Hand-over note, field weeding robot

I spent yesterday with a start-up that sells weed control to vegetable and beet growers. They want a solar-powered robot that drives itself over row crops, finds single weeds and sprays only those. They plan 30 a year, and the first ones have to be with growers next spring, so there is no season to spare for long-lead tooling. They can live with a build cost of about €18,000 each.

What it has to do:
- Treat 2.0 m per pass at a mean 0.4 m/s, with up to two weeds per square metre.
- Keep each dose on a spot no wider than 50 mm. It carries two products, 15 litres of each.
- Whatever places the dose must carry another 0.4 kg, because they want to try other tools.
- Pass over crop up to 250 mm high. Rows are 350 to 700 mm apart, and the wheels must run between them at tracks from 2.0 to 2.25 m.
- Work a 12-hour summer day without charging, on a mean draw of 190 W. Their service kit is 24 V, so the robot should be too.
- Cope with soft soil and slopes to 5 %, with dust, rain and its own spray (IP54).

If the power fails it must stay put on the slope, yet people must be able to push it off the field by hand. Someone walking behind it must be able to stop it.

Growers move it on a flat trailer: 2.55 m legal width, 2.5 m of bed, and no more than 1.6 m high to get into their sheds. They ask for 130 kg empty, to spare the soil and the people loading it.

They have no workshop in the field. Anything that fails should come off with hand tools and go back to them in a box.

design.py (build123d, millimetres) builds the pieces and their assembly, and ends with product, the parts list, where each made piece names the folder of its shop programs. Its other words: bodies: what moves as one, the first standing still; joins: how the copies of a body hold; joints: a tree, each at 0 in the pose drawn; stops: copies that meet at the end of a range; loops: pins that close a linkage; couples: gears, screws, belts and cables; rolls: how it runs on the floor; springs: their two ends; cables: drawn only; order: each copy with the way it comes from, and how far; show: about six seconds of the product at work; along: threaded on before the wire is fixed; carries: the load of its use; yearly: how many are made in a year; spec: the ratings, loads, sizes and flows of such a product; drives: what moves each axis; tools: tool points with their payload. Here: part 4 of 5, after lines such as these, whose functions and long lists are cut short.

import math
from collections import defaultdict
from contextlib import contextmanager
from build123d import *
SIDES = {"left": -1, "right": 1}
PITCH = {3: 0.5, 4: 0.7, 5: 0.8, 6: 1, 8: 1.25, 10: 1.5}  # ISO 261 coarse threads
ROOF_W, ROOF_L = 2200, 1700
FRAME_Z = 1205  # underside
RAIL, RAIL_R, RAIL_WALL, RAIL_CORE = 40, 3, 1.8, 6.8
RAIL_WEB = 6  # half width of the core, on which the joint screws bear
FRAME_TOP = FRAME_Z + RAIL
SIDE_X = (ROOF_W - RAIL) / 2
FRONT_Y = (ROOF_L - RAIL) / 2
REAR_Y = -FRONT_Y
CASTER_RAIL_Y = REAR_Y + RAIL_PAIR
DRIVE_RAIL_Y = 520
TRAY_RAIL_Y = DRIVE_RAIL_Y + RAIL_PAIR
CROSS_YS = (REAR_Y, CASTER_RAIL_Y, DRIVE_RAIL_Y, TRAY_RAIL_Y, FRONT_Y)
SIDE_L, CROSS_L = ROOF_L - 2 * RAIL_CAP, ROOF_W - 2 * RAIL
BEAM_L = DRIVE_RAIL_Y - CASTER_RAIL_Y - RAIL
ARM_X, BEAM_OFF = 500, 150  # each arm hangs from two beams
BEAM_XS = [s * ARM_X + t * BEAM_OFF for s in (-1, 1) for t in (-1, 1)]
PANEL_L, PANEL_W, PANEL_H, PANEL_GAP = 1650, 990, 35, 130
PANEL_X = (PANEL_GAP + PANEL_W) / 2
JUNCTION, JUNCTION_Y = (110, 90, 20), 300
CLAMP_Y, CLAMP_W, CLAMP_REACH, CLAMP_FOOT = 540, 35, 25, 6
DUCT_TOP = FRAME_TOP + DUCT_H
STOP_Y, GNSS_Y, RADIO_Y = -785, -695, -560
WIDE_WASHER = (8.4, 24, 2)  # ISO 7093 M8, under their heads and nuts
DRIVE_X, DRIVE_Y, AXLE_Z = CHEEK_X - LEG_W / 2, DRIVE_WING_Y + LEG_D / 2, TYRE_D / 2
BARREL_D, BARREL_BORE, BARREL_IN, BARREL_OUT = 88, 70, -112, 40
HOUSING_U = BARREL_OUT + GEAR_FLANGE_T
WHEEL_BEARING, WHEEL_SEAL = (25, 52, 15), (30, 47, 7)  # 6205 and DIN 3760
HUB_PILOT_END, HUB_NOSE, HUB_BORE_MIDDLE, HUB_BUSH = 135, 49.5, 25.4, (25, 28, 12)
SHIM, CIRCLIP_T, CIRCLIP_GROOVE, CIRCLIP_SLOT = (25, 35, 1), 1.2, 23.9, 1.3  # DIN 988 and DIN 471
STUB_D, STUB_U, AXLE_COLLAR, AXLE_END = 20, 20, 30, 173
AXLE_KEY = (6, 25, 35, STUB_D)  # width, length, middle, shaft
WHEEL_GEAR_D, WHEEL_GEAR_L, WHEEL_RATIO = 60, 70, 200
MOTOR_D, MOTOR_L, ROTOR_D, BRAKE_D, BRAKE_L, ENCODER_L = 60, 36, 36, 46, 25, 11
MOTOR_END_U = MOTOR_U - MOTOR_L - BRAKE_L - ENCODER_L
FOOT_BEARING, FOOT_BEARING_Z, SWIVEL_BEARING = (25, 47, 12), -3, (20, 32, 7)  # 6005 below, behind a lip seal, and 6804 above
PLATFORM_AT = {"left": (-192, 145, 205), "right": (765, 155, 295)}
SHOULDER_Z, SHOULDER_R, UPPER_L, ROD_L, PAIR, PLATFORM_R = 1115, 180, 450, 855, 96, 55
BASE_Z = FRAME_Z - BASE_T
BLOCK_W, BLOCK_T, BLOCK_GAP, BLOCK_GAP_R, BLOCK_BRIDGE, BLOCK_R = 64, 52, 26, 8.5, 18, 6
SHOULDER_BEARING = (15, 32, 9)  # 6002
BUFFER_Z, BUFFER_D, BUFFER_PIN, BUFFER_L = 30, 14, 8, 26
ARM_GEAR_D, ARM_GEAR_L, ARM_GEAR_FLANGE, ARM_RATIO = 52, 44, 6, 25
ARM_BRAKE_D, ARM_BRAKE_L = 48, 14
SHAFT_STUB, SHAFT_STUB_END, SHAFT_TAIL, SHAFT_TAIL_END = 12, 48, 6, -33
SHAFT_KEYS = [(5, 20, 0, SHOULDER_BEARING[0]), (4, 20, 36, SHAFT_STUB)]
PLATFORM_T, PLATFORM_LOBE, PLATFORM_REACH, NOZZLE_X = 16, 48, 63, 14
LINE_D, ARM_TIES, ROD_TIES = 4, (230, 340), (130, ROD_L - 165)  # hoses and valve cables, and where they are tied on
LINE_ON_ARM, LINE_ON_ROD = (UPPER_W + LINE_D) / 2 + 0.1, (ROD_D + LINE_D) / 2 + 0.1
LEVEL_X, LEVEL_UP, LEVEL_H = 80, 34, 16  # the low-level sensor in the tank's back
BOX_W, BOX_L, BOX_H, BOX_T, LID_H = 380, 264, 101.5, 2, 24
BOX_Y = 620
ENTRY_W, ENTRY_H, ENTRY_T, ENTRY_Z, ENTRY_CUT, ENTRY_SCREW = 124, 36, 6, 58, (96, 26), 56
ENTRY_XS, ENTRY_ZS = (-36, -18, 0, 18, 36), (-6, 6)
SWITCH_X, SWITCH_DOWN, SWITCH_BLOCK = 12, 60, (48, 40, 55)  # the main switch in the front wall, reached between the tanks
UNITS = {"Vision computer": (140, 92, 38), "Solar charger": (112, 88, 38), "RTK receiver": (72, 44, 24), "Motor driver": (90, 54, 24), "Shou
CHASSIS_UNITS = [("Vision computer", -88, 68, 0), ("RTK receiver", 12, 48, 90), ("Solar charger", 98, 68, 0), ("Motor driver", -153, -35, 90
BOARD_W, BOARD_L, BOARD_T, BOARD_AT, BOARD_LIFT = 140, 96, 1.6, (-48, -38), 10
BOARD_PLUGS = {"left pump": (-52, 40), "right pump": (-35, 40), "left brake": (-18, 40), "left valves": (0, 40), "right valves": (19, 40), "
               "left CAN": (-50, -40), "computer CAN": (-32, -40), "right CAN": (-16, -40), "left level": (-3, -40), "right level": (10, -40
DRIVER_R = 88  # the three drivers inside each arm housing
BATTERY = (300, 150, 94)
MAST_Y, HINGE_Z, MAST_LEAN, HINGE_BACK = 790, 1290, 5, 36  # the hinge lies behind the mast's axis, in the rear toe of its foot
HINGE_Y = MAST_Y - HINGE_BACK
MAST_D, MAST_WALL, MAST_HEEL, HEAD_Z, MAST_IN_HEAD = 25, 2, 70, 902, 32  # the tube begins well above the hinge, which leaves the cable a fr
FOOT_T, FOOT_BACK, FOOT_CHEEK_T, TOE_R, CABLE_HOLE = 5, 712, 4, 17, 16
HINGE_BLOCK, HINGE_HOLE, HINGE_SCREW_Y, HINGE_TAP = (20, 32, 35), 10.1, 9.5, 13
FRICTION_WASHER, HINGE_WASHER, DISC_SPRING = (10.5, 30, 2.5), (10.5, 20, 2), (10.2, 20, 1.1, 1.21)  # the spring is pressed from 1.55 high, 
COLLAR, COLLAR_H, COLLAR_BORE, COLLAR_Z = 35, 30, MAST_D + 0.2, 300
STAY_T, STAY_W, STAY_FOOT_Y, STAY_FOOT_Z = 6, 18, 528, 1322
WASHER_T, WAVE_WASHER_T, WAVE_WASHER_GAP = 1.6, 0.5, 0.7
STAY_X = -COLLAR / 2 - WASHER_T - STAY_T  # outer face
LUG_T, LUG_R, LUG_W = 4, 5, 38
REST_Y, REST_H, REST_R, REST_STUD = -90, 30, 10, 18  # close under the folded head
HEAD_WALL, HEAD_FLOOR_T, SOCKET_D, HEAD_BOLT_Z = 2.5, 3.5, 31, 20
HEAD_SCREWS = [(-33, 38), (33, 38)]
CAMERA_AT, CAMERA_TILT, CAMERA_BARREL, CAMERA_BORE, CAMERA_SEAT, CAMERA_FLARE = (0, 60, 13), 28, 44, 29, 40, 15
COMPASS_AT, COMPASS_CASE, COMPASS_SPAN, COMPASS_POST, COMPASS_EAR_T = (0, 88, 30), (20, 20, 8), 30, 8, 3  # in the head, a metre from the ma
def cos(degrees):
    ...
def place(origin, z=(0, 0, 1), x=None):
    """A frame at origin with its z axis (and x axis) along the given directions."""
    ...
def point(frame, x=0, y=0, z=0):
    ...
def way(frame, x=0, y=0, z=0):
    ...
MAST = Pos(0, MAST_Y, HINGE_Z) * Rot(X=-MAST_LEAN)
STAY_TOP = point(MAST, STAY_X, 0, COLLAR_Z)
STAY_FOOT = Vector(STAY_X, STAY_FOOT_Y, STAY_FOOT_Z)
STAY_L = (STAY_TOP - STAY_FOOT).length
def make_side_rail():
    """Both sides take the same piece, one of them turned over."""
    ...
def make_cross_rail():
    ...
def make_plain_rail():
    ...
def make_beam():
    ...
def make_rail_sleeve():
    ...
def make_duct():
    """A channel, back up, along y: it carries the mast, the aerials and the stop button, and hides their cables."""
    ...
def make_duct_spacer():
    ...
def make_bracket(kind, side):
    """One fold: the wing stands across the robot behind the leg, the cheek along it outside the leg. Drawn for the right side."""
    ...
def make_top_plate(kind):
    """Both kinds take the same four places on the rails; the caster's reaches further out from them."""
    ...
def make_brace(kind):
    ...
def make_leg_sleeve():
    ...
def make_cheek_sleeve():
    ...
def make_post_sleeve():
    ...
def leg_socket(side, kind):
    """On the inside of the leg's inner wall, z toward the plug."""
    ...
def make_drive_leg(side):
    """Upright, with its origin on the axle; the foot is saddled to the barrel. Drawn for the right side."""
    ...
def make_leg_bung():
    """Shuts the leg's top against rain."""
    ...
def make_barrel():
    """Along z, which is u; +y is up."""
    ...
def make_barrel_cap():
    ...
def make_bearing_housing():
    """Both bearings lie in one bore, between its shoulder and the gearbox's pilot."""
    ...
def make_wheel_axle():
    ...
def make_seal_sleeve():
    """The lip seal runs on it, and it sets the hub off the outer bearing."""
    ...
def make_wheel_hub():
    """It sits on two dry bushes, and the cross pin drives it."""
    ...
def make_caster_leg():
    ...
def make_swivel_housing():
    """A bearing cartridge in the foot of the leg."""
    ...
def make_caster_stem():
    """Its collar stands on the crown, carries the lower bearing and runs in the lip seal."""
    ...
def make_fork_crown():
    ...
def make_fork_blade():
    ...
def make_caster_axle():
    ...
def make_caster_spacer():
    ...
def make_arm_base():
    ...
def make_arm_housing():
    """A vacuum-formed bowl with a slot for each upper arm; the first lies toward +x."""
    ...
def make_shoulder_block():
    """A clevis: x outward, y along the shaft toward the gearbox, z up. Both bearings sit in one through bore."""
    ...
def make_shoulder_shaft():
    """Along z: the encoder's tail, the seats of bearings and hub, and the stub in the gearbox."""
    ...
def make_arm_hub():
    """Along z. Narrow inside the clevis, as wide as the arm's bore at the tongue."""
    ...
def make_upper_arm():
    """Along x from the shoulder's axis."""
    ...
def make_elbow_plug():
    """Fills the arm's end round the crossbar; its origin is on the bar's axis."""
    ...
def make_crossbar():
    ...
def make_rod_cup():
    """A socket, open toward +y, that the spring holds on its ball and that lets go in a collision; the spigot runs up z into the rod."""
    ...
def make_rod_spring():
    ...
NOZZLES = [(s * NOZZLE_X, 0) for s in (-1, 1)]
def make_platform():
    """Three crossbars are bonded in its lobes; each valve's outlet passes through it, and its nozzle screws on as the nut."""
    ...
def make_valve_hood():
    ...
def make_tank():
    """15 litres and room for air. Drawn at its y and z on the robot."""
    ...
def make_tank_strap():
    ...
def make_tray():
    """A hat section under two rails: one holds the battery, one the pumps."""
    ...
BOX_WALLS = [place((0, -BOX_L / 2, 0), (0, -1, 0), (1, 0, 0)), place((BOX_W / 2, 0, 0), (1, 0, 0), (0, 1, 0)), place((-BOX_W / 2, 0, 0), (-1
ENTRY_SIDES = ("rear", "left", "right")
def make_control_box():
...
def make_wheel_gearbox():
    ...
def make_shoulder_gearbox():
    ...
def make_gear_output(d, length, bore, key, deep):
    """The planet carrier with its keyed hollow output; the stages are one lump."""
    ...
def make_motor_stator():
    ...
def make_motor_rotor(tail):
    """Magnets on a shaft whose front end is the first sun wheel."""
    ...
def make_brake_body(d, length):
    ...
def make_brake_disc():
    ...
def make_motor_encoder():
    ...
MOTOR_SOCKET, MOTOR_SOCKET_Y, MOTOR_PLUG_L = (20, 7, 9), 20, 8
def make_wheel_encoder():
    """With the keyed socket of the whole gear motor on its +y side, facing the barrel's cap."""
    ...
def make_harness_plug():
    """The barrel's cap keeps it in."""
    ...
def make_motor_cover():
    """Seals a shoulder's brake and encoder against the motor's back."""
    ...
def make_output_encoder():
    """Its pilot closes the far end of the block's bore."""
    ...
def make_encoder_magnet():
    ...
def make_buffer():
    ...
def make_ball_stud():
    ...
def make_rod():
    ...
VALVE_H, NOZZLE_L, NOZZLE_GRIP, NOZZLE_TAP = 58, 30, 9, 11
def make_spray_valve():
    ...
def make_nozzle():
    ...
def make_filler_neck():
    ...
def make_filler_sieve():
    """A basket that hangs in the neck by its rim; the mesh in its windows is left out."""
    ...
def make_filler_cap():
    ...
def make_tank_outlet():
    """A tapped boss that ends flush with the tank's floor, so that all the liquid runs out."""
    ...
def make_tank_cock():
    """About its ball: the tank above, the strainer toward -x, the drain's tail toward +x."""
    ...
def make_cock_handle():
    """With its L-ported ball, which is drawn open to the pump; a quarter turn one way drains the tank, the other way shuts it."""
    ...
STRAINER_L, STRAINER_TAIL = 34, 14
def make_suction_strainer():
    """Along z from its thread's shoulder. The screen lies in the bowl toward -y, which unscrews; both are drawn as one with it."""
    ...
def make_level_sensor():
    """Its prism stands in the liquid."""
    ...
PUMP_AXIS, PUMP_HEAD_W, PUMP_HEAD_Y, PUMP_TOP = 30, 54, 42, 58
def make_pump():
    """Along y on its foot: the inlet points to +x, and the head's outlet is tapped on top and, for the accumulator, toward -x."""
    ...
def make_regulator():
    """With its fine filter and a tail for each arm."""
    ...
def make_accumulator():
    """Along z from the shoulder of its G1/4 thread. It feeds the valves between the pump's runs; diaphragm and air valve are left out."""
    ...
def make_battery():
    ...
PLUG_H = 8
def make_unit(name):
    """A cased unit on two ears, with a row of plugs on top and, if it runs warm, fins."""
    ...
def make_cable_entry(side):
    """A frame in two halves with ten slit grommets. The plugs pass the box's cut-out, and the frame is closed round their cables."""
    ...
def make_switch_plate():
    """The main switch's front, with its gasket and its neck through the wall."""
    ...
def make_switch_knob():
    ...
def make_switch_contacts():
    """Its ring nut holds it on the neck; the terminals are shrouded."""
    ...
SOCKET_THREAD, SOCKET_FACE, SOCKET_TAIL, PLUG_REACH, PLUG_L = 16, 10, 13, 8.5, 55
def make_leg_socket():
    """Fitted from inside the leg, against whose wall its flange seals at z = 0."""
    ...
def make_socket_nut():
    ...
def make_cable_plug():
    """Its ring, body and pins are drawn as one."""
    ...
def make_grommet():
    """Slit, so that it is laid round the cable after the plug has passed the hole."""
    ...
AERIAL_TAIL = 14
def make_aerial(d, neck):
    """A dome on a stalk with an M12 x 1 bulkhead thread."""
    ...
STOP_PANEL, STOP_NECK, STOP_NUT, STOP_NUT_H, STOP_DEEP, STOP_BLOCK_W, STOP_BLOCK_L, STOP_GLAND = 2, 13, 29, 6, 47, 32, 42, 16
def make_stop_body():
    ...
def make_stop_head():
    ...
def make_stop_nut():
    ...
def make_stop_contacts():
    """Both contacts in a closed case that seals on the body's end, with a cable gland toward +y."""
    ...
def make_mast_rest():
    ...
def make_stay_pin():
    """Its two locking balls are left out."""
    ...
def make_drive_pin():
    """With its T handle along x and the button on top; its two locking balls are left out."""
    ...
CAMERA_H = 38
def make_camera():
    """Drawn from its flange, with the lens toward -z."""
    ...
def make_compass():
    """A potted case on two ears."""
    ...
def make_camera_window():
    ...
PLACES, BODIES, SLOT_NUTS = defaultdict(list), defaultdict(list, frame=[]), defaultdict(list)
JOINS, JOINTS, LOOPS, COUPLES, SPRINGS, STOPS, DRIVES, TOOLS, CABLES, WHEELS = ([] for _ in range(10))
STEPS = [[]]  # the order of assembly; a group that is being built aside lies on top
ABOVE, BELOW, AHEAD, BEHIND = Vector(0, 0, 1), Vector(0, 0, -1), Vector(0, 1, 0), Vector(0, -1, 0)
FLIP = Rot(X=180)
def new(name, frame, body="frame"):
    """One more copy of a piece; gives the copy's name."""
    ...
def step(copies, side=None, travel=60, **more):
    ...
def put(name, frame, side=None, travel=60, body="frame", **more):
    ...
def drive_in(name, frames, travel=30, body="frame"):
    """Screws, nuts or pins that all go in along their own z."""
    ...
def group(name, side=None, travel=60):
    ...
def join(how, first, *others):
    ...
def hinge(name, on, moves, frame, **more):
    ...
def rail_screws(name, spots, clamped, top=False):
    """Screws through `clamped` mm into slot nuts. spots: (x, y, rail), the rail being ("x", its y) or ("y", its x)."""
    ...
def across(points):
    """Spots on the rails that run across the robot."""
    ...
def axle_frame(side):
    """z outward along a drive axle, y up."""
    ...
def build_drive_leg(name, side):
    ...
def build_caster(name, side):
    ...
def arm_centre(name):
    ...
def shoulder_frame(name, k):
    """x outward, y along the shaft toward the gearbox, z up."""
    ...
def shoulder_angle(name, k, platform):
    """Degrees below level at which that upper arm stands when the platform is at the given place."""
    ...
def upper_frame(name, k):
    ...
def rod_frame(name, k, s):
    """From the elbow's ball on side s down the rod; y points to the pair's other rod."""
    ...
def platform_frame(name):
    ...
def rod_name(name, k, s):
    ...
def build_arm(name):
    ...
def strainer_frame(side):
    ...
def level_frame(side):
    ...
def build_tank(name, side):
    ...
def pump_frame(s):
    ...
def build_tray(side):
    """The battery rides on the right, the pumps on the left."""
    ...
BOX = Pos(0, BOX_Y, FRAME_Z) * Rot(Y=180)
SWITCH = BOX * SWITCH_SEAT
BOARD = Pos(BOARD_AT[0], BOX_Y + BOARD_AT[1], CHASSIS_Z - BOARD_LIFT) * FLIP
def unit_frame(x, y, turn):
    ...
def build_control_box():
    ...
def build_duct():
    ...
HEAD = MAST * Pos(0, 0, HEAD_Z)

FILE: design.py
def build_mast():
    up, left = way(MAST, z=1), Vector(-1, 0, 0)

    def cross(x, z, s=-1):
        return MAST * place((x, 0, z), (s, 0, 0))

    def pivot(x, s):
        return place((s * x, HINGE_Y, HINGE_Z), (s, 0, 0))

    with group("mast with camera", ABOVE, 80):
        mast = put("Mast", MAST, body="mast")
        cheeks = [put("Mast cheek", place((s * MAST_D / 2 - FOOT_CHEEK_T * (s < 0), MAST_Y, HINGE_Z), (1, 0, 0), AHEAD), Vector(s, 0, 0), body="mast") for s in (-1, 1)]
        join("weld", mast, *cheeks)  # TIG, in a jig
        put("Mast collar", MAST * Pos(0, 0, COLLAR_Z), up, HEAD_Z - COLLAR_Z + 60, "mast")
        with group("camera floor", up, 80):
            floor = put("Camera floor", HEAD, body="mast")
            lens = HEAD * CAMERA
            join("glue", floor, put("Camera window", lens, way(lens, z=-1), body="mast"))
            put("Camera", lens * Pos(0, 0, CAMERA_SEAT), way(lens, z=1), body="mast")
            drive_in("Tapping screw", [lens * Pos(x, y, CAMERA_SEAT + 3) for x, y in CAMERA_SCREWS], 50, "mast")
            put("Compass", HEAD * COMPASS, up, body="mast")
            drive_in("Tapping screw", [HEAD * COMPASS * Pos(x, y, COMPASS_EAR_T) for x, y in COMPASS_SCREWS], 50, "mast")
        join("glue", mast, floor)  # the bolt holds the aim while the epoxy sets
        drive_in("Camera head bolt", [cross(-SOCKET_D / 2, HEAD_Z + HEAD_BOLT_Z)], 60, "mast")
        drive_in("Lock nut M6", [cross(SOCKET_D / 2, HEAD_Z + HEAD_BOLT_Z, 1)], body="mast")
        put("Camera hood", HEAD, up, 100, "mast")
        drive_in("Tapping screw", [HEAD * Pos(x, y, -HEAD_FLOOR_T) * FLIP for x, y in HEAD_SCREWS], body="mast")
    # The disc spring presses cheeks, nylon washers and block together: 8 N m of friction against 6 N m of the level mast's weight
    friction = step([new("Friction washer", pivot(HINGE_BLOCK[0] / 2, s)) for s in (-1, 1)], BEHIND, 80)
    outside = MAST_D / 2 + FOOT_CHEEK_T
    for s in (-1, 1):
        drive_in("Hinge washer", [pivot(outside, s)], body="mast")
    drive_in("Mast bolt", [pivot(outside + HINGE_WASHER[2], -1)], 70, "mast")
    drive_in("Hinge spring", [pivot(outside + HINGE_WASHER[2], 1)], body="mast")
    drive_in("Lock nut M10", [pivot(outside + HINGE_WASHER[2] + DISC_SPRING[3], 1)], body="mast")
    brake = put("Nylon washer", cross(-COLLAR / 2, COLLAR_Z), left, body="mast")
    stay = put("Stay", place(STAY_TOP, (1, 0, 0), STAY_FOOT - STAY_TOP), way(MAST, y=-1), body="stay")
    drive_in("Stay bolt", [cross(STAY_X, COLLAR_Z)], 60, "mast")
    drive_in("Lock nut M6", [cross(COLLAR / 2, COLLAR_Z, 1)], body="mast")
    pin = place((LUG_X - LUG_T / 2, STAY_FOOT_Y, STAY_FOOT_Z), left)
    drive_in("Stay pin", [pin], body="stay pin")

    hanging = math.degrees(math.acos((STAY_TOP.Z - STAY_FOOT_Z) / STAY_L))  # from plumb
    lowest = math.degrees(math.acos((STAY_TOP.Z - DUCT_TOP - STAY_W / 2) / STAY_L))
    stowed = round(180 + MAST_LEAN - hanging, 1)  # up along the mast, for folding
    ahead, below = ROOF_L / 2 - STAY_TOP.Y, STAY_TOP.Z - DUCT_TOP - FOOT_T
    furthest = round(360 - hanging - math.degrees(math.atan2(ahead, below) + math.asin(STAY_W / 2 / math.hypot(ahead, below))), 1)  # on over the top, against the foot plate's edge
    behind, above = HINGE_Y - REST_Y + REST_R, DUCT_TOP + REST_H - HINGE_Z
    folded = round(90 + MAST_LEAN + math.degrees(math.asin((HINGE_BACK * cos(MAST_LEAN) - MAST_D / 2) / math.hypot(behind, above)) - math.atan2(above, behind)), 2)  # on its rest
    JOINTS.append({"name": "stay pin", "type": "slide", "on": "frame", "moves": "stay pin", "at": pin.position, "axis": left, "range": [0, 25], "comes_out": True})
    hinge("mast fold", "frame", "mast", pivot(0, 1), range=[0, folded], after={"stay pin": 25, "stay": stowed}, holds_by=[friction[1], cheeks[1]])
    hinge("stay", "mast", "stay", cross(STAY_X, COLLAR_Z), range=[math.ceil(lowest - hanging), furthest], after={"stay pin": 25}, holds_by=[brake, stay])
    STOPS.extend([{"joint": "mast fold", "at": 0, "between": [cheeks[0], "Mast foot-1"]}, {"joint": "mast fold", "at": folded, "between": [mast, "Mast rest-1"]},
                  {"joint": "stay", "at": furthest, "between": [stay, "Mast foot-1"]}])

def build_panel(side):
    panel = put("Solar panel", Pos(side * PANEL_X, 0, FRAME_TOP), ABOVE)
    outer = [(side * SIDE_X, s * CLAMP_Y, ("y", round(side * SIDE_X))) for s in (-1, 1)]
    inner = across((side * (PANEL_GAP / 2 - CLAMP_REACH), y) for y in (CASTER_RAIL_Y, TRAY_RAIL_Y))
    join("clamp", panel, *step([new("Panel clamp", Pos(x, y, FRAME_TOP) * Rot(Z=180 * (x > side * PANEL_X))) for x, y, _ in outer + inner], Vector(0, -1, 1)))
    rail_screws("Rail screw M8x16", outer + inner, CLAMP_FOOT, top=True)


def build_frame():
    """Each rail takes its slot nuts from one end before the frame is screwed together."""
    z = FRAME_Z + RAIL / 2

    def rail(name, frame, key, length, side=None):
        joints = {"Side rail": CROSS_YS, "Cross rail": BEAM_XS}.get(name)
        with group(f"{name} {key[0]}{key[1]}", side):
            copy = put(name, frame)
            if joints:
                drive_in("Rail sleeve", [frame * place((x, RAIL_WEB, 0), AHEAD) for x in joints])
            if SLOT_NUTS[key]:
                step([new("Slot nut", nut) for nut in SLOT_NUTS[key]], way(frame, x=1), length)
        return copy

    def screws(frame, joints):
        drive_in("Frame screw", [frame * place((x, -RAIL_WEB, 0), BEHIND) for x in joints], 70)

    rear, front = Pos(0, CASTER_RAIL_Y, z), Pos(0, DRIVE_RAIL_Y, z) * Rot(Z=180)
    rail("Cross rail", rear, ("x", CASTER_RAIL_Y), CROSS_L)
    for x in BEAM_XS:
        rail("Beam", Pos(x, (CASTER_RAIL_Y + DRIVE_RAIL_Y) / 2, z) * Rot(Z=90), ("y", x), BEAM_L, AHEAD)
    screws(rear, BEAM_XS)
    rail("Cross rail", front, ("x", DRIVE_RAIL_Y), CROSS_L, AHEAD)
    screws(front, BEAM_XS)
    for side in (-1, 1):
        frame = place((side * SIDE_X, 0, z), (0, 0, side), AHEAD)
        copy = rail("Side rail", frame, ("y", round(side * SIDE_X)), SIDE_L, Vector(side, 0, 0))
        if side < 0:
            for name, y in (("Plain rail", REAR_Y), ("Plain rail", TRAY_RAIL_Y), ("Cross rail", FRONT_Y)):
                rail(name, Pos(0, y, z), ("x", y), CROSS_L, ABOVE)
        screws(frame, CROSS_YS)
        for s in (-1, 1):
            join("press", copy, *drive_in("Rail cap", [frame * place((s * SIDE_L / 2, 0, 0), (s, 0, 0), (0, 1, 0))]))


build_control_box()
for name, side in SIDES.items():
    build_tray(side)
    build_tank(name, side)
    build_drive_leg(name, side)
    build_caster(name, side)
for name in SIDES:
    build_arm(name)
build_duct()
build_mast()
for side in SIDES.values():
    build_panel(side)
STEPS.append([])  # the frame comes first, but only now are its slot nuts known
build_frame()
ORDER = STEPS[1] + STEPS[0]


# ================================================================ Cables and hoses
BEND = 3.4  # radius of a bend, in diameters
OVER_RAILS, IN_CHANNEL, IN_DUCT = FRAME_TOP + 5, FRAME_Z + 20, FRAME_TOP + 8  # heights at which they run
UNDER_SWITCH = 1104  # the main switch's leads run close over the lid, which leaves them room to bend
LINE_OVER_HOOD, WRIST_SLACK, BOW_LEAN = 80, 260, 60  # the free length from the rod to the hood serves the whole reach
MAST_BOW = 50  # the head's cables bow so far forward between the mast's cheeks


def laid(d, corners, body="frame"):
    """Points and directions along straight runs that are joined by bends."""
    corners = [Vector(c) for c in corners]
    ways = [(b - a).normalized() for a, b in zip(corners, corners[1:])]
    points = [(corners[0], ways[0])]
    for corner, a, b in zip(corners[1:], ways, ways[1:]):
        half = math.radians(a.get_angle(b) / 2)
        if half > 0.01:
            back = BEND * d * math.tan(half)
            points += [(corner - a * back, a), (corner + (b - a).normalized() * back * math.tan(half / 2), (a + b).normalized()), (corner + b * back, b)]
    points.append((corners[-1], ways[-1]))
    return [[body, p, w] for (p, w), (q, _) in zip(points, points[1:] + [(corners[0], 0)]) if (q - p).length > 0.5]


PIERCED = defaultdict(list)  # by cable entry: the diameter and place of each cable in it


def cable(d, corners, *further, finish="black rubber"):
    for side, wall in zip(ENTRY_SIDES, BOX_WALLS):
        local = [point((BOX * wall * Pos(0, ENTRY_Z, 0)).inverse(), *corner) for corner in corners]
        PIERCED[side] += [(d, (a.X, a.Y)) for a, b in zip(local, local[1:]) if a.Z < 0 < b.Z and abs(a.X) < ENTRY_W / 2 and abs(a.Y) < ENTRY_H / 2]
    CABLES.append({"d": d, "finish": finish, "through": laid(d, corners) + [p for run in further for p in run]})


def on(frame, *corners):
    return [point(frame, *c) for c in corners]


def level(spot, z):
    return Vector(spot.X, spot.Y, z)


def plug(name, along=0, copy=0):
    """A place on the plug row of a unit in the control box."""
    spot = [spot for unit, *spot in CHASSIS_UNITS if unit == name][copy]
    return point(unit_frame(*spot), along, 0, UNITS[name][2] + PLUG_H)


def board_plug(name):
    return point(BOARD, *BOARD_PLUGS[name], BOARD_T + 7)


def patch(d, a, b, z):
    """From plug to plug inside the box, hanging down to z."""
    cable(d, [a, level(a, z), level(b, z), b])


def out_of_box(start, z, side, column, row, reach):
    """From a plug down to z, and out through a grommet of the cable entry on that side (0: the rear) to `reach` beyond the wall."""
    hole = Vector(side * BOX_W / 2, BOX_Y + ENTRY_XS[column], 0) if side else Vector(ENTRY_XS[column], BOX_Y - BOX_L / 2, 0)
    hole, out = level(hole, FRAME_Z - ENTRY_Z + ENTRY_ZS[row]), Vector(side, -(not side), 0)
    inside = [level(hole - out * 75, z), hole - out * 18] if z else [hole - out * 37]
    return [start, level(start, z or hole.Z), *inside, hole + out * reach]


def rise(corners, z):
    return [*corners, level(corners[-1], z)]


def switch_terminal(x):
    """On the main switch's underside."""
    return point(SWITCH, x, -SWITCH_BLOCK[1] / 2, -BOX_T - SWITCH_BLOCK[2] + 12)


def wire_wheel(name, side):
    """Motor, encoder and brake: along the channel between two rails to their plugs on the leg. From the sockets, leads run down the leg and along the gear motor to its plug."""
    axle, driver, gap = axle_frame(side), int(side > 0), (BARREL_BORE + WHEEL_GEAR_D) / 4
    # The leads: diameter, place in the leg from its middle, and angle in the barrel
    for kind, d, start, z, column, row, reach, lift, leads in (("motor", 7, plug("Motor driver", 5, driver), 0, 3, 0, 38, -6, [(2.8, 10, 3 * k, 7 * k) for k in (-1, 0, 1)]),
                                                               ("encoder", 5.5, plug("Motor driver", 26, driver), 0, 4, 0, 32, 2, [(3.5, 14, 0, 14)]),
                                                               ("brake", 4.5, board_plug(f"{name} brake"), 1132, 3, 1, 22, 9, [(2.7, 18, 0, -14)])):
        socket = Pos(axle.position) * leg_socket(side, kind)
        run = rise(out_of_box(start, z, side, column, row, reach), IN_CHANNEL + lift)
        cable(d, [*run, Vector(side * (700 + 3 * lift), run[-1].Y, run[-1].Z), point(socket, z=170), point(socket, z=SOCKET_FACE - PLUG_REACH + PLUG_L)])
        for thick, x, y, turn in leads:
            tail, lane, end = point(socket, z=-SOCKET_TAIL) + (0, y, 0), axle * Rot(Z=-side * turn), MOTOR_END_U - MOTOR_PLUG_L / 2
            down, hole = Vector(side * (DRIVE_X + x), tail.Y, tail.Z), point(lane, 0, gap, 4)
            cable(thick, [tail, down, level(down, AXLE_Z + 265), level(hole, AXLE_Z + 165), hole, *on(lane, (0, gap, end), (0, MOTOR_SOCKET_Y, end))])


def eye(name, k, across):
    """Above the eye of an arm's base, on the side of its shoulder k."""
    return level(point(shoulder_frame(name, k), 18 - SHOULDER_R, across), OVER_RAILS)


def to_eye(corners, name, k, across, lift=0):
    """Back over the rails to an arm, and across to its eye."""
    top = eye(name, k, across) + (0, 0, lift)
    run = rise(corners, top.Z)
    return [*run, Vector(run[-1].X, top.Y + 40, top.Z), top]


def wire_arm(name, side):
    socket, low = DRIVER_R - SHOULDER_R, BASE_Z - UNITS["Shoulder driver"][2] - PLUG_H - SHOULDER_Z
    for d, start, z, column, row, reach, across, lift in ((8, plug("Fuse block", -30 + 4 * side), 1124, 0, 1, 30, -4, 0), (4, plug("Motor driver", -29, int(side > 0)), 0, 0, 0, 42, -14, 7)):
        run = to_eye(out_of_box(start, z, side, column, row, reach), name, 0, across, lift)
        cable(d, [*run, *on(shoulder_frame(name, 0), (18 - SHOULDER_R, across, 20), (socket, across, 20), (socket, across, low))])
    for k in range(3):
        frame, motor = shoulder_frame(name, k), BLOCK_T / 2 + ARM_GEAR_L + MOTOR_L / 2
        brake, sensor = motor + (MOTOR_L + ARM_BRAKE_L) / 2, -BLOCK_T / 2 - 10
        encoder = brake + (ARM_BRAKE_L + ENCODER_L) / 2
        cable(6, on(frame, (socket, 26, low), (socket, 26, 0), (-60, motor, 0), (-MOTOR_D / 2, motor, 0)))
        cable(2.7, on(frame, (socket, 21, low), (socket, 21, -5.5), (-68, brake, -5.5), (-ARM_BRAKE_D / 2 - 1, brake, -5.5)))
        cable(3, on(frame, (socket, 17, low), (socket, 17, -10), (-70, encoder, -10), (-13, encoder, -10)))
        cable(3, on(frame, (socket, -25, low), (socket, -25, 0), (-55, sensor, 0), (-18, sensor, 0)))
        if k:  # power and CAN go on from driver to driver
            cable(8, [*on(shoulder_frame(name, k - 1), (socket, 7, low), (socket, 7, 11)), *on(frame, (socket, -4, 11), (socket, -4, low))])


def down_arm(corners, name, k, ends, finish):
    """One line to a limb: under the shoulder, along the upper arm's edge, round the outside of the elbow, down a rod, and in a bow into the valve hood."""
    shoulder, upper, rod = shoulder_frame(name, k), upper_frame(name, k), rod_frame(name, k, 1)
    top = to_eye(corners, name, k, 10, 14 * (k == 2))
    along_arm = [(110, 14, -24), (170, LINE_ON_ARM, -13), (ARM_TIES[0] - 15, LINE_ON_ARM, 0), (ARM_TIES[1] + 15, LINE_ON_ARM, 0), (UPPER_L + 4, LINE_ON_ARM + 3, 15), (UPPER_L + 26, LINE_ON_ARM + 6, -7)]
    along_rod = on(rod, (0, LINE_ON_ROD, ROD_TIES[0] - 10), (0, LINE_ON_ROD, ROD_TIES[1] + 10), (-6, LINE_ON_ROD + 1, ROD_TIES[1] + 25))
    in_hood = on(platform_frame(name), (*ends[0][:2], LINE_OVER_HOOD), *ends)
    chord = in_hood[0] - along_rod[-1]
    aside = chord.cross(way(rod, y=1)).normalized().rotate(Axis((0, 0, 0), chord), BOW_LEAN)
    bow = along_rod[-1] + chord / 2 + aside * math.sqrt(3 * chord.length * (WRIST_SLACK - chord.length) / 8)
    cable(LINE_D, [*top, *on(shoulder, (18 - SHOULDER_R, 10, -40), (-40, 10, -40))], laid(LINE_D, on(upper, *along_arm), f"{name} upper arm {k + 1}"),
          laid(LINE_D, along_rod, rod_name(name, k, 1)), [[f"{name} platform", bow, chord.normalized()]], laid(LINE_D, in_hood, f"{name} platform"), finish=finish)


def plumb_and_wire():
    valve_top, coil = PLATFORM_T / 2 + VALVE_H, PLATFORM_T / 2 + 26
    for name, side in SIDES.items():
        wire_wheel(name, side)
        wire_arm(name, side)
        driver = int(side > 0)
        patch(7, plug("Fuse block", -14 + 4 * side), plug("Motor driver", -6, driver), 1116)
        patch(4, board_plug(f"{name} CAN"), plug("Motor driver", -16, driver), 1146 - 37 * driver)
        sensor, run = level_frame(side), out_of_box(board_plug(f"{name} level"), 1126, side, 4, 1, 18)
        clear = point(sensor, z=LEVEL_H + 22)
        cable(3.5, [*run, Vector(side * (BOX_W / 2 + 40), clear.Y - 20, clear.Z + 30), Vector(side * (BOX_W / 2 + 120), clear.Y, clear.Z), clear, point(sensor, z=LEVEL_H)])
        run = rise(out_of_box(switch_terminal(18 * (side < 0)), UNDER_SWITCH, side, 1, 0, 62), FRAME_TOP + 20)
        cable(6, [*run, (run[-1].X, JUNCTION_Y, run[-1].Z), (side * (PANEL_X - JUNCTION[0] / 2), JUNCTION_Y, run[-1].Z)])
        down_arm(out_of_box(board_plug(f"{name} valves"), 1137, side, 1, 1, 50), name, 2, [(0, 12, coil + 12), (-6.5, 6, coil)], "black rubber")
        CABLES.append({"d": 3, "finish": "black rubber", "through": laid(3, on(platform_frame(name), (9.5 - NOZZLE_X, 0, coil), (NOZZLE_X - 9.5, 0, coil)), f"{name} platform")})  # on to the second valve

        pump = pump_frame(side)  # each tank has its pump, and each pump feeds one valve on either arm
        motor = point(pump, 0, -25, PUMP_AXIS + 23)
        run = out_of_box(board_plug(f"{name} pump"), 1128 + 6 * side, -1, 2, driver, 150 - 20 * driver)
        cable(4, [*run, (run[-1].X - 30, motor.Y, motor.Z + 22), motor + (0, 0, 22), motor])
        outlet, inlet, lane = point(strainer_frame(side), z=STRAINER_L + STRAINER_TAIL), point(pump, 43, PUMP_HEAD_Y, PUMP_AXIS), TRAY_RAIL_Y - 2
        before, turn = inlet + (side * 50, 0, 0), outlet - (35, 0, 0)
        cable(8, [outlet, turn, (turn.X, lane, turn.Z), *[(x, lane, turn.Z + 66) for x in (turn.X, before.X)], before, inlet])
        for arm, s in SIDES.items():
            tail = point(pump, 7 * s * side, PUMP_HEAD_Y, PUMP_TOP + 32)
            lane, z = tail.Y + 20 * side, IN_CHANNEL - 5
            run = [tail] if s < 0 else [tail, level(tail, z), (tail.X + 60, lane, z), Vector(ARM_X - 60 + 10 * side, lane, z)]
            down_arm(run, arm, driver, [(*NOZZLES[1 - driver], valve_top)], "black plastic")

    for row, start, z in ((0, switch_terminal(-9), UNDER_SWITCH), (1, plug("Fuse block", 30), 1122)):  # the battery's plus and minus
        cable(5, out_of_box(start, z, 1, 2, row, ARM_X - BATTERY[0] / 2 - 16 - BOX_W / 2))
    patch(5, switch_terminal(9), plug("Fuse block", 34), UNDER_SWITCH)
    patch(6, switch_terminal(-18), plug("Solar charger", 12), UNDER_SWITCH)
    patch(7, plug("Solar charger", -25), plug("Fuse block", 20), 1126)
    patch(5, plug("Fuse block", 10), plug("Contactor", 12), 1128)
    patch(5, plug("Contactor", -2), plug("Fuse block", 2), 1128)
    patch(4, plug("Fuse block", -4), plug("Vision computer", 48), 1114)
    patch(4, plug("Fuse block", 25), board_plug("supply"), 1140)
    patch(3, board_plug("contactor"), plug("Contactor", -14), 1113)
    patch(4, board_plug("computer CAN"), plug("Vision computer", 0), 1136)
    patch(3.5, plug("RTK receiver", 12), plug("Vision computer", 36), 1136)

    def up_to_duct(start, z, column, row, x, reach=24):
        run = out_of_box(start, z, 0, column, row, reach)
        return [*run, level(run[-1], FRAME_Z - 20), Vector(x, run[-1].Y, FRAME_Z + 20), Vector(x, run[-1].Y, IN_DUCT)]

    wires, tail, loop = DUCT_TOP - STOP_DEEP + 12, DUCT_TOP - AERIAL_TAIL, IN_DUCT - 25
    cable(6, [*up_to_duct(board_plug("stop"), 1141, 3, 0, 15, 36), (15, GNSS_Y + 50, IN_DUCT), (15, GNSS_Y, wires), (0, STOP_Y + 52, wires), (0, STOP_Y + STOP_BLOCK_L / 2 + STOP_GLAND, wires)])
    cable(3.5, [*up_to_duct(plug("RTK receiver", -12), 1122, 2, 0, -13, 36), (-13, GNSS_Y - 35, IN_DUCT), (-13, GNSS_Y - 35, loop), (0, GNSS_Y, loop), (0, GNSS_Y, tail)])
    cable(3.5, [*up_to_duct(plug("Vision computer", 24), 1112, 1, 0, -18, 36), (-18, RADIO_Y + 120, IN_DUCT), (0, RADIO_Y + 40, loop), (0, RADIO_Y, loop), (0, RADIO_Y, tail)])
    camera, inside = CAMERA * Pos(0, 0, CAMERA_SEAT + CAMERA_H), -6.5
    to_camera = on(HEAD, (0, inside, MAST_IN_HEAD + 12), (0, -14, 70), (0, -14, 104)) + on(HEAD * camera, (0, 0, 24), (0, 0, 0))
    to_compass = on(HEAD, (0, -inside, MAST_IN_HEAD + 12), (8, 3, 70), (8, 3, 104), (*COMPASS_AT[:2], 104)) + on(HEAD * COMPASS, (0, 0, COMPASS_CASE[2]))
    # Both run along the duct in their own lanes, and side by side through the grommet
    for d, socket, z, column, lane, x, y, head in ((4, 12, 1118, 0, 14, -2, inside, to_camera), (3, -12, 1130, 4, 19, 2.5, -inside, to_compass)):
        bow = [["mast", point(MAST, x, MAST_BOW, MAST_HEEL / 2 - 6), ABOVE]]  # the slack that the fold takes up
        cable(d, [*up_to_duct(plug("Vision computer", socket), z, column, 0, lane), (lane, MAST_Y - 30, IN_DUCT), (lane, MAST_Y - 30, loop - 8), (x, MAST_Y, loop - 8), (x, MAST_Y, DUCT_TOP + FOOT_T)],
              bow, laid(d, [point(MAST, x, 0, MAST_HEEL), point(MAST, 0, y, COLLAR_Z - 50), *head], "mast"))


plumb_and_wire()


def copies(name, piece):
    return [frame * piece for frame in PLACES[name]]


if __name__ == "__main__":
    assembly = Compound(children=[
        *copies("Side rail", make_side_rail()),  # Side rail
        *copies("Cross rail", make_cross_rail()),  # Cross rail
        *copies("Plain rail", make_plain_rail()),  # Plain rail
        *copies("Beam", make_beam()),  # Beam
        *copies("Rail sleeve", make_rail_sleeve()),  # Rail sleeve
        *copies("Duct", make_duct()),  # Duct
        *copies("Duct spacer", make_duct_spacer()),  # Duct spacer
        *copies("Bracket top plate", make_top_plate("drive")),  # Bracket top plate
        *copies("Caster top plate", make_top_plate("caster")),  # Caster top plate
        *copies("Bracket brace", make_brace("drive")),  # Bracket brace
        *copies("Caster brace", make_brace("caster")),  # Caster brace
        *copies("Drive bracket left", make_bracket("drive", -1)),  # Drive bracket left
        *copies("Drive bracket right", make_bracket("drive", 1)),  # Drive bracket right
        *copies("Caster bracket left", make_bracket("caster", -1)),  # Caster bracket left
        *copies("Caster bracket right", make_bracket("caster", 1)),  # Caster bracket right
        *copies("Drive leg left", make_drive_leg(-1)),  # Drive leg left
        *copies("Drive leg right", make_drive_leg(1)),  # Drive leg right
        *copies("Leg bung", make_leg_bung()),  # Leg bung
        *copies("Cheek sleeve", make_cheek_sleeve()),  # Cheek sleeve
        *copies("Leg sleeve", make_leg_sleeve()),  # Leg sleeve
        *copies("Barrel", make_barrel()),  # Barrel
        *copies("Barrel cap", make_barrel_cap()),  # Barrel cap
        *copies("Bearing housing", make_bearing_housing()),  # Bearing housing
        *copies("Wheel axle", make_wheel_axle()),  # Wheel axle
        *copies("Seal sleeve", make_seal_sleeve()),  # Seal sleeve
        *copies("Wheel hub", make_wheel_hub()),  # Wheel hub
        *copies("Caster leg", make_caster_leg()),  # Caster leg
        *copies("Caster leg sleeve", make_post_sleeve()),  # Caster leg sleeve
        *copies("Swivel housing", make_swivel_housing()),  # Swivel housing
        *copies("Caster stem", make_caster_stem()),  # Caster stem
        *copies("Fork crown", make_fork_crown()),  # Fork crown
        *copies("Fork blade", make_fork_blade()),  # Fork blade
        *copies("Caster axle", make_caster_axle()),  # Caster axle
        *copies("Caster spacer", make_caster_spacer()),  # Caster spacer
        *copies("Arm base", make_arm_base()),  # Arm base
        *copies("Arm housing", make_arm_housing()),  # Arm housing
        *copies("Shoulder block", make_shoulder_block()),  # Shoulder block
        *copies("Shoulder shaft", make_shoulder_shaft()),  # Shoulder shaft
        *copies("Arm hub", make_arm_hub()),  # Arm hub
        *copies("Upper arm", make_upper_arm()),  # Upper arm
        *copies("Elbow plug", make_elbow_plug()),  # Elbow plug
        *copies("Crossbar", make_crossbar()),  # Crossbar
        *copies("Rod cup", make_rod_cup()),  # Rod cup
        *copies("Rod spring", make_rod_spring()),  # Rod spring
        *copies("Platform", make_platform()),  # Platform
        *copies("Valve hood", make_valve_hood()),  # Valve hood
        *copies("Tank", make_tank()),  # Tank
        *copies("Tank strap", make_tank_strap()),  # Tank strap
        *copies("Tray", make_tray()),  # Tray
        *copies("Control box", make_control_box()),  # Control box
        *copies("Box lid", make_box_lid()),  # Box lid
        *copies("Lid pillar", make_lid_pillar()),  # Lid pillar
        *copies("Lid gasket", make_lid_gasket()),  # Lid gasket
        *copies("Chassis plate", make_chassis_plate()),  # Chassis plate
        *copies("Controller board", make_controller_board()),  # Controller board
        *copies("Mast foot", make_mast_foot()),  # Mast foot
        *copies("Hinge block", make_hinge_block()),  # Hinge block
        *copies("Mast cheek", make_mast_cheek()),  # Mast cheek
        *copies("Mast", make_mast()),  # Mast
        *copies("Mast collar", make_mast_collar()),  # Mast collar
        *copies("Stay", make_stay()),  # Stay
        *copies("Stay lug", make_stay_lug()),  # Stay lug
        *copies("Camera hood", make_camera_hood()),  # Camera hood
        *copies("Camera floor", make_camera_floor()),  # Camera floor
        *copies("Corner seal", make_corner_seal()),  # Corner seal
        *copies("Solar panel", make_solar_panel()),  # Solar panel
        *copies("Panel clamp", make_panel_clamp()),  # Panel clamp
        *copies("Rail cap", make_rail_cap()),  # Rail cap
        *copies("Leg plug", make_leg_plug()),  # Leg plug
        *copies("Drive tyre", make_drive_tyre()),  # Drive tyre
        *copies("Drive rim", make_drive_rim()),  # Drive rim
        *copies("Caster tyre", make_caster_tyre()),  # Caster tyre
        *copies("Caster rim", make_caster_rim()),  # Caster rim
        *copies("Caster bearings", make_caster_bearings()),  # Caster bearings
        *copies("Wheel gearbox", make_wheel_gearbox()),  # Wheel gearbox
        *copies("Wheel gearbox output", make_gear_output(WHEEL_GEAR_D, WHEEL_GEAR_L, STUB_D, AXLE_KEY[0], HOUSING_U - STUB_U + 1)),  # Wheel gearbox output
        *copies("Wheel motor stator", make_motor_stator()),  # Wheel motor stator
        *copies("Wheel motor rotor", make_motor_rotor(BRAKE_L + 7)),  # Wheel motor rotor
        *copies("Wheel brake", make_brake_body(BRAKE_D, BRAKE_L)),  # Wheel brake
        *copies("Wheel brake disc", make_brake_disc()),  # Wheel brake disc
        *copies("Wheel motor encoder", make_wheel_encoder()),  # Wheel motor encoder
        *copies("Harness plug", make_harness_plug()),  # Harness plug
        *copies("Shoulder gearbox", make_shoulder_gearbox()),  # Shoulder gearbox
        *copies("Shoulder gearbox output", make_gear_output(ARM_GEAR_D, ARM_GEAR_L, SHAFT_STUB, SHAFT_KEYS[1][0], SHAFT_STUB_END - BLOCK_T / 2 + 1)),  # Shoulder gearbox output
        *copies("Shoulder motor stator", make_motor_stator()),  # Shoulder motor stator
        *copies("Shoulder motor rotor", make_motor_rotor(ARM_BRAKE_L + 7)),  # Shoulder motor rotor
        *copies("Shoulder brake", make_brake_body(ARM_BRAKE_D, ARM_BRAKE_L)),  # Shoulder brake
        *copies("Shoulder brake disc", make_brake_disc()),  # Shoulder brake disc
        *copies("Shoulder motor encoder", make_motor_encoder()),  # Shoulder motor encoder
        *copies("Shoulder motor cover", make_motor_cover()),  # Shoulder motor cover
        *copies("Output encoder", make_output_encoder()),  # Output encoder
        *copies("Output encoder magnet", make_encoder_magnet()),  # Output encoder magnet
        *copies("Shoulder buffer", make_buffer()),  # Shoulder buffer
        *copies("Wheel bearing inner ring", make_inner_ring(WHEEL_BEARING)),  # Wheel bearing inner ring
        *copies("Wheel bearing outer ring", make_outer_ring(WHEEL_BEARING)),  # Wheel bearing outer ring
        *copies("Swivel bearing inner ring", make_inner_ring(SWIVEL_BEARING)),  # Swivel bearing inner ring
        *copies("Swivel bearing outer ring", make_outer_ring(SWIVEL_BEARING)),  # Swivel bearing outer ring
        *copies("Foot bearing inner ring", make_inner_ring(FOOT_BEARING)),  # Foot bearing inner ring
        *copies("Foot bearing outer ring", make_outer_ring(FOOT_BEARING)),  # Foot bearing outer ring
        *copies("Shoulder bearing inner ring", make_inner_ring(SHOULDER_BEARING)),  # Shoulder bearing inner ring
        *copies("Shoulder bearing outer ring", make_outer_ring(SHOULDER_BEARING)),  # Shoulder bearing outer ring
        *copies("Wheel seal", make_shaft_seal()),  # Wheel seal
        *copies("Swivel seal", make_shaft_seal()),  # Swivel seal
        *copies("Hub bush", make_washer(*HUB_BUSH)),  # Hub bush
        *copies("Hub shim", make_washer(*SHIM)),  # Hub shim
        *copies("Hub circlip", make_circlip()),  # Hub circlip
        *copies("Drive pin", make_drive_pin()),  # Drive pin
        *copies("Barrel breather", make_breather()),  # Barrel breather
        *copies("Cap O-ring", make_o_ring(66, 2)),  # Cap O-ring
        *copies("Nozzle O-ring", make_o_ring(4, 1)),  # Nozzle O-ring
        *copies("Arm cable tie", make_cable_tie(True)),  # Arm cable tie
        *copies("Rod cable tie", make_cable_tie(False)),  # Rod cable tie
        *copies("Ball stud", make_ball_stud()),  # Ball stud
        *copies("Rod", make_rod()),  # Rod
        *copies("Spray valve", make_spray_valve()),  # Spray valve
        *copies("Nozzle", make_nozzle()),  # Nozzle
        *copies("Filler neck", make_filler_neck()),  # Filler neck
        *copies("Filler cap", make_filler_cap()),  # Filler cap
        *copies("Filler sieve", make_filler_sieve()),  # Filler sieve
        *copies("Tank outlet", make_tank_outlet()),  # Tank outlet
        *copies("Tank cock", make_tank_cock()),  # Tank cock
        *copies("Tank cock handle", make_cock_handle()),  # Tank cock handle
        *copies("Suction strainer", make_suction_strainer()),  # Suction strainer
        *copies("Sensor boss", make_tank_outlet()),  # Sensor boss
        *copies("Level sensor", make_level_sensor()),  # Level sensor
        *copies("Spray pump", make_pump()),  # Spray pump
        *copies("Pressure regulator", make_regulator()),  # Pressure regulator
        *copies("Accumulator", make_accumulator()),  # Accumulator
        *copies("Battery", make_battery()),  # Battery
        *copies("Vision computer", make_unit("Vision computer")),  # Vision computer
        *copies("Solar charger", make_unit("Solar charger")),  # Solar charger
        *copies("RTK receiver", make_unit("RTK receiver")),  # RTK receiver
        *copies("Motor driver", make_unit("Motor driver")),  # Motor driver
        *copies("Shoulder driver", make_unit("Shoulder driver")),  # Shoulder driver
        *copies("Fuse block", make_unit("Fuse block")),  # Fuse block
        *copies("Contactor", make_unit("Contactor")),  # Contactor
        *copies("Main switch plate", make_switch_plate()),  # Main switch plate
        *copies("Main switch knob", make_switch_knob()),  # Main switch knob
        *copies("Main switch contacts", make_switch_contacts()),  # Main switch contacts
        *copies("Motor socket", make_leg_socket()),  # Motor socket
        *copies("Motor plug", make_cable_plug()),  # Motor plug
        *copies("Encoder socket", make_leg_socket()),  # Encoder socket
        *copies("Encoder plug", make_cable_plug()),  # Encoder plug
        *copies("Brake socket", make_leg_socket()),  # Brake socket
        *copies("Brake plug", make_cable_plug()),  # Brake plug
        *copies("Socket nut", make_socket_nut()),  # Socket nut
        *copies("Cable entry rear", make_cable_entry("rear")),  # Cable entry rear
        *copies("Cable entry left", make_cable_entry("left")),  # Cable entry left
        *copies("Cable entry right", make_cable_entry("right")),  # Cable entry right
        *copies("Grommet", make_grommet()),  # Grommet
        *copies("GNSS aerial", make_aerial(56, 38)),  # GNSS aerial
        *copies("Radio aerial", make_aerial(40, 48)),  # Radio aerial
        *copies("Stop button body", make_stop_body()),  # Stop button body
        *copies("Stop button head", make_stop_head()),  # Stop button head
        *copies("Stop button nut", make_stop_nut()),  # Stop button nut
        *copies("Stop button contacts", make_stop_contacts()),  # Stop button contacts
        *copies("Mast rest", make_mast_rest()),  # Mast rest
        *copies("Stay pin", make_stay_pin()),  # Stay pin
        *copies("Camera", make_camera()),  # Camera
        *copies("Camera window", make_camera_window()),  # Camera window
        *copies("Compass", make_compass()),  # Compass
        *copies("Slot nut", make_slot_nut()),  # Slot nut
        *copies("Board standoff", make_standoff()),  # Board standoff
        *copies("Stem washer", make_washer(*WIDE_WASHER)),  # Stem washer
        *copies("Leg washer", make_washer(*WIDE_WASHER)),  # Leg washer
        *copies("Spring washer", make_washer(5.3, 10, WAVE_WASHER_T)),  # Spring washer
        *copies("Nylon washer", make_washer(6.4, 12, WASHER_T)),  # Nylon washer
        *copies("Friction washer", make_washer(*FRICTION_WASHER)),  # Friction washer
        *copies("Hinge washer", make_washer(*HINGE_WASHER)),  # Hinge washer
        *copies("Hinge spring", make_disc_spring()),  # Hinge spring
        *copies("Key 4x20", make_key(4, 20)),  # Key 4x20
        *copies("Key 5x20", make_key(5, 20)),  # Key 5x20
        *copies("Key 6x25", make_key(6, 25)),  # Key 6x25
        *copies("Block dowel", make_dowel(5, 16)),  # Block dowel
        *copies("Buffer pin", make_dowel(BUFFER_PIN, 50)),  # Buffer pin
        *copies("Pillar screw", make_sunk_screw(5, 16)),  # Pillar screw
        *copies("Hinge block screw", make_sunk_screw(5, 16)),  # Hinge block screw
        *copies("Lid washer", make_washer(5.3, 10, 1)),  # Lid washer

        *copies("Box screw seal", make_washer(8.7, 14, 1)),  # Box screw seal
        *copies("Frame screw", make_cap_screw(8, 45)),  # Frame screw
        *copies("Strap bolt", make_cap_screw(8, 40)),  # Strap bolt
        *copies("Rail screw M8x18", make_cap_screw(8, 18)),  # Rail screw M8x18
        *copies("Barrel screw", make_cap_screw(5, 30)),  # Barrel screw
        *copies("Cap screw M5x16", make_cap_screw(5, 16)),  # Cap screw M5x16
        *copies("Block screw", make_sunk_screw(6, 20)),  # Block screw
        *copies("Rail screw M8x12", make_button_screw(8, 12)),  # Rail screw M8x12
        *copies("Rail screw M8x14", make_button_screw(8, 14)),  # Rail screw M8x14
        *copies("Rail screw M8x16", make_button_screw(8, 16)),  # Rail screw M8x16
        *copies("Box screw", make_button_screw(8, 18)),  # Box screw
        *copies("Rail screw M8x30", make_button_screw(8, 30)),  # Rail screw M8x30
        *copies("Rail screw M8x35", make_button_screw(8, 35)),  # Rail screw M8x35
        *copies("Leg bolt", make_button_screw(8, 90)),  # Leg bolt
        *copies("Cheek bolt", make_button_screw(8, 70)),  # Cheek bolt
        *copies("Caster leg bolt", make_button_screw(8, 60)),  # Caster leg bolt
        *copies("Axle screw, thread lock", make_button_screw(8, 16)),  # Axle screw, thread lock
        *copies("Mast bolt", make_cap_screw(10, 55)),  # Mast bolt
        *copies("Camera head bolt", make_button_screw(6, 40)),  # Camera head bolt
        *copies("Stay bolt", make_button_screw(6, 55)),  # Stay bolt
        *copies("Arm bolt", make_button_screw(5, 25)),  # Arm bolt
        *copies("Button screw M5x8", make_button_screw(5, 8)),  # Button screw M5x8
        *copies("Button screw M5x10", make_button_screw(5, 10)),  # Button screw M5x10
        *copies("Button screw M4x8", make_button_screw(4, 8)),  # Button screw M4x8
        *copies("Button screw M4x12", make_button_screw(4, 12)),  # Button screw M4x12
        *copies("Lid screw", make_button_screw(5, 12)),  # Lid screw
        *copies("Board screw", make_button_screw(3, 6)),  # Board screw
        *copies("Wheel bolt", make_wheel_bolt()),  # Wheel bolt
        *copies("Hub set screw", make_set_screw()),  # Hub set screw
        *copies("Tapping screw", make_tapping_screw()),  # Tapping screw
        *copies("Lock nut M5", make_lock_nut(5)),  # Lock nut M5
        *copies("Lock nut M6", make_lock_nut(6)),  # Lock nut M6
        *copies("Lock nut M8", make_lock_nut(8)),  # Lock nut M8
        *copies("Lock nut M10", make_lock_nut(10)),  # Lock nut M10
        *copies("Aerial nut", make_aerial_nut()),  # Aerial nut
        *copies("Clinch nut", make_clinch_nut()),  # Clinch nut
    ])

PROFILE, ALLOY, SHEET = "aluminium 6063-T6", "aluminium 6061-T6", "aluminium 5052-H32"
STEEL, SHAFT, STAINLESS = "structural steel S355", "alloy steel 42CrMo4", "stainless steel 303"
BLACK, GREEN, HEAD_GREEN, PALE = "#1b1c20 paint", "#2fe05a paint", "#62c24c paint", "#c9c8bd paint"
ANODISED = "#1b1c20 anodised aluminium"
PANEL = "framed lightweight solar panel 32 V 190 W, 1650 x 990 x 35"
DRIVE_WHEEL = "steel wheel 16 inch, 4 x 100, with lugged tubeless tyre 4.00-16, 650 high"
CASTER_WHEEL = "pneumatic wheel 4.00-8 with grey ribbed tyre, sealed ball bearings 6204-2RS, bore 20"
WHEEL_DRIVE = "planetary gearbox 200:1 with brushless motor 24 V 100 W 0.32 N m, spring brake 0.5 N m and encoder"
ARM_DRIVE = "planetary gearbox 25:1 with brushless motor 24 V 100 W 0.32 N m, slim spring brake 0.6 N m and encoder under a sealed cover, IP65"
ARM_ENCODER = "absolute magnetic shaft encoder, 14 bit, sealed"
CABLE_ENTRY = "split cable entry frame with ten slit grommets and strain relief, IP65"
STOP_BUTTON = "emergency stop button 22 mm, 40 mm head, twist release, 2 NC 10 A in a sealed case, IP67"
MAIN_SWITCH = "DC isolator 60 V 40 A, 3 poles, padlockable knob, 22 mm mounting, IP66"
TANK_COCK = "three-way ball valve G1/4, L port, FKM seals, with 10 mm drain tail"
LIP_SEAL = "rotary shaft seal 30 x 47 x 7, type AS, nbr"
LARGE_WASHER = "large or penny washer ISO7093 M8, 24 x 2, zinc steel"


def made(folder, material, finish, **more):
    return {"folder": folder, "material": material, "finish": finish, **more}


def bought(name, material, finish, grams, **more):
    return {"bought": name, "material": material, "finish": finish, "grams": grams, **more}


def plated(standard):
    return {"bought": standard, "finish": "zinc steel"}


def thread(d, start, end, male=False, pitch=None):
    return {"male": male, "d": d, "pitch": pitch or PITCH[d], "from": start, "to": end}


def m12_socket(coding, rating):
    threads = [thread(SOCKET_THREAD, (0, 0, 0), (0, 0, SOCKET_FACE), True, 1.5), thread(12, (0, 0, 1), (0, 0, SOCKET_FACE), False, 1)]
    return bought(f"circular connector M12 {coding}, panel, rear mount, {rating}", "brass", "nickel", 20, threads=threads)


def m12_plug(coding, rating):
    return bought(f"circular cable plug M12 {coding}, straight, {rating}", "pa66", "black plastic", 23, threads=[thread(12, (0, 0, 0), (0, 0, PLUG_REACH), True, 1)])


def aim(left, right, roll):
    move = {"roll": roll}
    for name, target in (("left", left), ("right", right)):
        spot = arm_centre(name) + target if target else PLATFORM_AT[name]
        for k in range(3):
            move[f"{name} shoulder {k + 1}"] = round(shoulder_angle(name, k, spot) - shoulder_angle(name, k, PLATFORM_AT[name]), 1)
    return {"move": move, "seconds": 1}


product = {
    "name": "Solar field weeding robot with two delta arms",
    "yearly": 30,
    "pieces": {
        "Side rail": made("side_rail", PROFILE, ANODISED),
        "Cross rail": made("cross_rail", PROFILE, ANODISED),
        "Plain rail": made("plain_rail", PROFILE, ANODISED),
        "Beam": made("beam", PROFILE, ANODISED),
        "Rail sleeve": made("rail_sleeve", ALLOY, "aluminium"),
        "Duct": made("duct", PROFILE, ANODISED),
        "Duct spacer": made("duct_spacer", ALLOY, "aluminium"),
        "Bracket top plate": made("top_plate", SHEET, GREEN),
        "Caster top plate": made("caster_top_plate", SHEET, GREEN),
        "Bracket brace": made("brace", SHEET, GREEN),
        "Caster brace": made("caster_brace", SHEET, GREEN),
        "Drive bracket left": made("drive_bracket_left", SHEET, GREEN),
        "Drive bracket right": made("drive_bracket_right", SHEET, GREEN),
        "Caster bracket left": made("caster_bracket_left", SHEET, GREEN),
        "Caster bracket right": made("caster_bracket_right", SHEET, GREEN),
        "Drive leg left": made("drive_leg_left", ALLOY, BLACK),
        "Drive leg right": made("drive_leg_right", ALLOY, BLACK),
        "Leg bung": made("leg_bung", "rubber EPDM", "black rubber"),
        "Cheek sleeve": made("cheek_sleeve", ALLOY, "aluminium"),
        "Leg sleeve": made("leg_sleeve", ALLOY, "aluminium"),
        "Barrel": made("barrel", ALLOY, BLACK),
        "Barrel cap": made("barrel_cap", ALLOY, ANODISED),
        "Bearing housing": made("bearing_housing", ALLOY, ANODISED),
        "Wheel axle": made("wheel_axle", SHAFT, "zinc steel"),
        "Seal sleeve": made("seal_sleeve", STAINLESS, "stainless steel"),
        "Wheel hub": made("wheel_hub", ALLOY, "aluminium"),
        "Caster leg": made("caster_leg", ALLOY, BLACK),
        "Caster leg sleeve": made("caster_leg_sleeve", ALLOY, "aluminium"),
        "Swivel housing": made("swivel_housing", ALLOY, ANODISED),
        "Caster stem": made("caster_stem", STEEL, BLACK),
        "Fork crown": made("fork_crown", STEEL, BLACK),
        "Fork blade": made("fork_blade", STEEL, BLACK),
        "Caster axle": made("caster_axle", STAINLESS, "stainless steel"),
        "Caster spacer": made("caster_spacer", ALLOY, "aluminium"),
        "Arm base": made("arm_base", ALLOY, ANODISED),
        "Arm housing": made("arm_housing", "ASA", "black plastic"),
        "Shoulder block": made("shoulder_block", ALLOY, ANODISED),
        "Shoulder shaft": made("shoulder_shaft", STAINLESS, "stainless steel"),
        "Arm hub": made("arm_hub", ALLOY, "aluminium"),
        "Upper arm": made("upper_arm", PROFILE, "aluminium"),
        "Elbow plug": made("elbow_plug", "PA12", "light grey plastic"),
        "Crossbar": made("crossbar", ALLOY, "aluminium"),
        "Rod cup": made("rod_cup", "PA12", "black plastic"),
        "Rod spring": made("rod_spring", "stainless steel 304", "stainless steel"),
        "Platform": made("platform", "PA12", "black plastic"),
        "Valve hood": made("valve_hood", "PA12", "#15201a plastic"),
        "Tank": made("tank", "HDPE", "black plastic"),
        "Tank strap": made("tank_strap", "stainless steel 304", BLACK),
        "Tray": made("tray", SHEET, BLACK),
        "Control box": made("control_box", SHEET, PALE),
        "Box lid": made("box_lid", SHEET, PALE),
        "Lid pillar": made("lid_pillar", ALLOY, "aluminium"),
        "Lid gasket": made("lid_gasket", "foam", "black foam"),
        "Chassis plate": made("chassis_plate", ALLOY, "aluminium"),
        "Controller board": made("controller_board", "FR4", "green"),
        "Mast foot": made("mast_foot", SHEET, BLACK),
        "Hinge block": made("hinge_block", ALLOY, ANODISED),
        "Mast cheek": made("mast_cheek", SHEET, BLACK),
        "Mast": made("mast", ALLOY, BLACK),
        "Mast collar": made("mast_collar", ALLOY, ANODISED),
        "Stay": made("stay", SHEET, "#e6e6e2 paint"),
        "Stay lug": made("stay_lug", SHEET, "#e6e6e2 paint"),
        "Camera hood": made("camera_hood", "PA12", HEAD_GREEN),
        "Camera floor": made("camera_floor", "PA12", HEAD_GREEN),
        "Corner seal": bought("MS polymer seam sealant", "rubber", "light grey rubber", 2),
        "Solar panel": bought(PANEL, "aluminium", "#171b26 paint", 9000),
        "Panel clamp": bought("solar panel end clamp for 35 mm frames", "aluminium", "aluminium", 32),
        "Rail cap": bought("profile end cap 40 x 40", "PA6", "black plastic", 6),
        "Leg plug": bought("tube end plug or cap, plug for tube 40 x 40 x 1-2.5", "polyethylene", "black plastic", 9),
        "Drive tyre": bought(DRIVE_WHEEL, "rubber", "#2b2724 rubber", 5600),
        "Drive rim": bought(DRIVE_WHEEL, STEEL, "#eceef0 paint", 4700),
        "Caster tyre": bought(CASTER_WHEEL, "rubber", "#9a8a70 rubber", 2000),
        "Caster rim": bought(CASTER_WHEEL, STEEL, "#f0eee2 paint", 1400),
        "Caster bearings": bought(CASTER_WHEEL, "bearing steel", "steel", 242),
        "Wheel gearbox": bought(WHEEL_DRIVE, "steel", "steel", 750),
        "Wheel gearbox output": bought(WHEEL_DRIVE, "steel", "steel", 500),
        "Wheel motor stator": bought(WHEEL_DRIVE, "steel and copper", "black paint", 290),
        "Wheel motor rotor": bought(WHEEL_DRIVE, "steel and magnets", "nickel", 140),
        "Wheel brake": bought(WHEEL_DRIVE, "steel and copper", "zinc steel", 177),
        "Wheel brake disc": bought(WHEEL_DRIVE, "aluminium with linings", "dark grey", 13),
        "Wheel motor encoder": bought(WHEEL_DRIVE, "plastic", "black plastic", 15),
        "Harness plug": bought("keyed plug, 12 poles, 16 A on the motor's pins", "PA6", "black plastic", 6),
        "Shoulder gearbox": bought(ARM_DRIVE, "steel", "steel", 330),
        "Shoulder gearbox output": bought(ARM_DRIVE, "steel", "steel", 220),
        "Shoulder motor stator": bought(ARM_DRIVE, "steel and copper", "black paint", 290),
        "Shoulder motor rotor": bought(ARM_DRIVE, "steel and magnets", "nickel", 135),
        "Shoulder brake": bought(ARM_DRIVE, "steel and copper", "zinc steel", 115),
        "Shoulder brake disc": bought(ARM_DRIVE, "aluminium with linings", "dark grey", 13),
        "Shoulder motor encoder": bought(ARM_DRIVE, "plastic", "black plastic", 15),
        "Shoulder motor cover": bought(ARM_DRIVE, "aluminium", ANODISED, 25),
        "Output encoder": bought(ARM_ENCODER, "aluminium", "aluminium", 35),
        "Output encoder magnet": bought(ARM_ENCODER, "magnet", "nickel", 4),
        "Shoulder buffer": bought("rubber buffer sleeve 14 x 8 x 26", "rubber", "black rubber", 4),
        "Wheel bearing inner ring": {"bought": "BEARING 6205"},
        "Wheel bearing outer ring": {"bought": "BEARING 6205"},
        "Swivel bearing inner ring": {"bought": "BEARING 6804"},
        "Swivel bearing outer ring": {"bought": "BEARING 6804"},
        "Foot bearing inner ring": {"bought": "BEARING 6005"},
        "Foot bearing outer ring": {"bought": "BEARING 6005"},
        "Shoulder bearing inner ring": {"bought": "BEARING 6002"},
        "Shoulder bearing outer ring": {"bought": "BEARING 6002"},
        "Wheel seal": bought(LIP_SEAL, "rubber", "black rubber", 15.8),
        "Swivel seal": bought(LIP_SEAL, "rubber", "black rubber", 15.8),
        "Hub bush": bought("wrapped composite bush 25 x 28 x 12", "mild steel strip with sintered bronze and PTFE lining", "tin-plated steel", 11.2),
        "Hub shim": bought("shim ring 25 x 35 x 1, stainless, DIN 988", "stainless steel 304", "stainless steel", 3.7),
        "Hub circlip": bought("shaft circlip DIN 471 25 x 1.2, groove 23.9 x 1.3, stainless", "stainless spring steel 301", "stainless steel", 1.8, flexible=True),
        "Drive pin": bought("ball lock pin 10 x 50, T handle, stainless, 43 kN double shear", "stainless steel 304", "stainless steel", 53),
        "Barrel breather": bought("breather and drain plug M8, sintered stainless insert, IP66", "stainless steel 304", "stainless steel", 8, threads=[thread(8, (0, 0, 0), (0, 0, -8), True)]),
        "Cap O-ring": {"bought": "ORING 66x2"},
        "Nozzle O-ring": {"bought": "ORING 4x1", "material": "FKM rubber"},
        "Arm cable tie": bought("cable tie 3.6 x 200, nylon, 180 N", "pa66", "black plastic", 1, flexible=True),
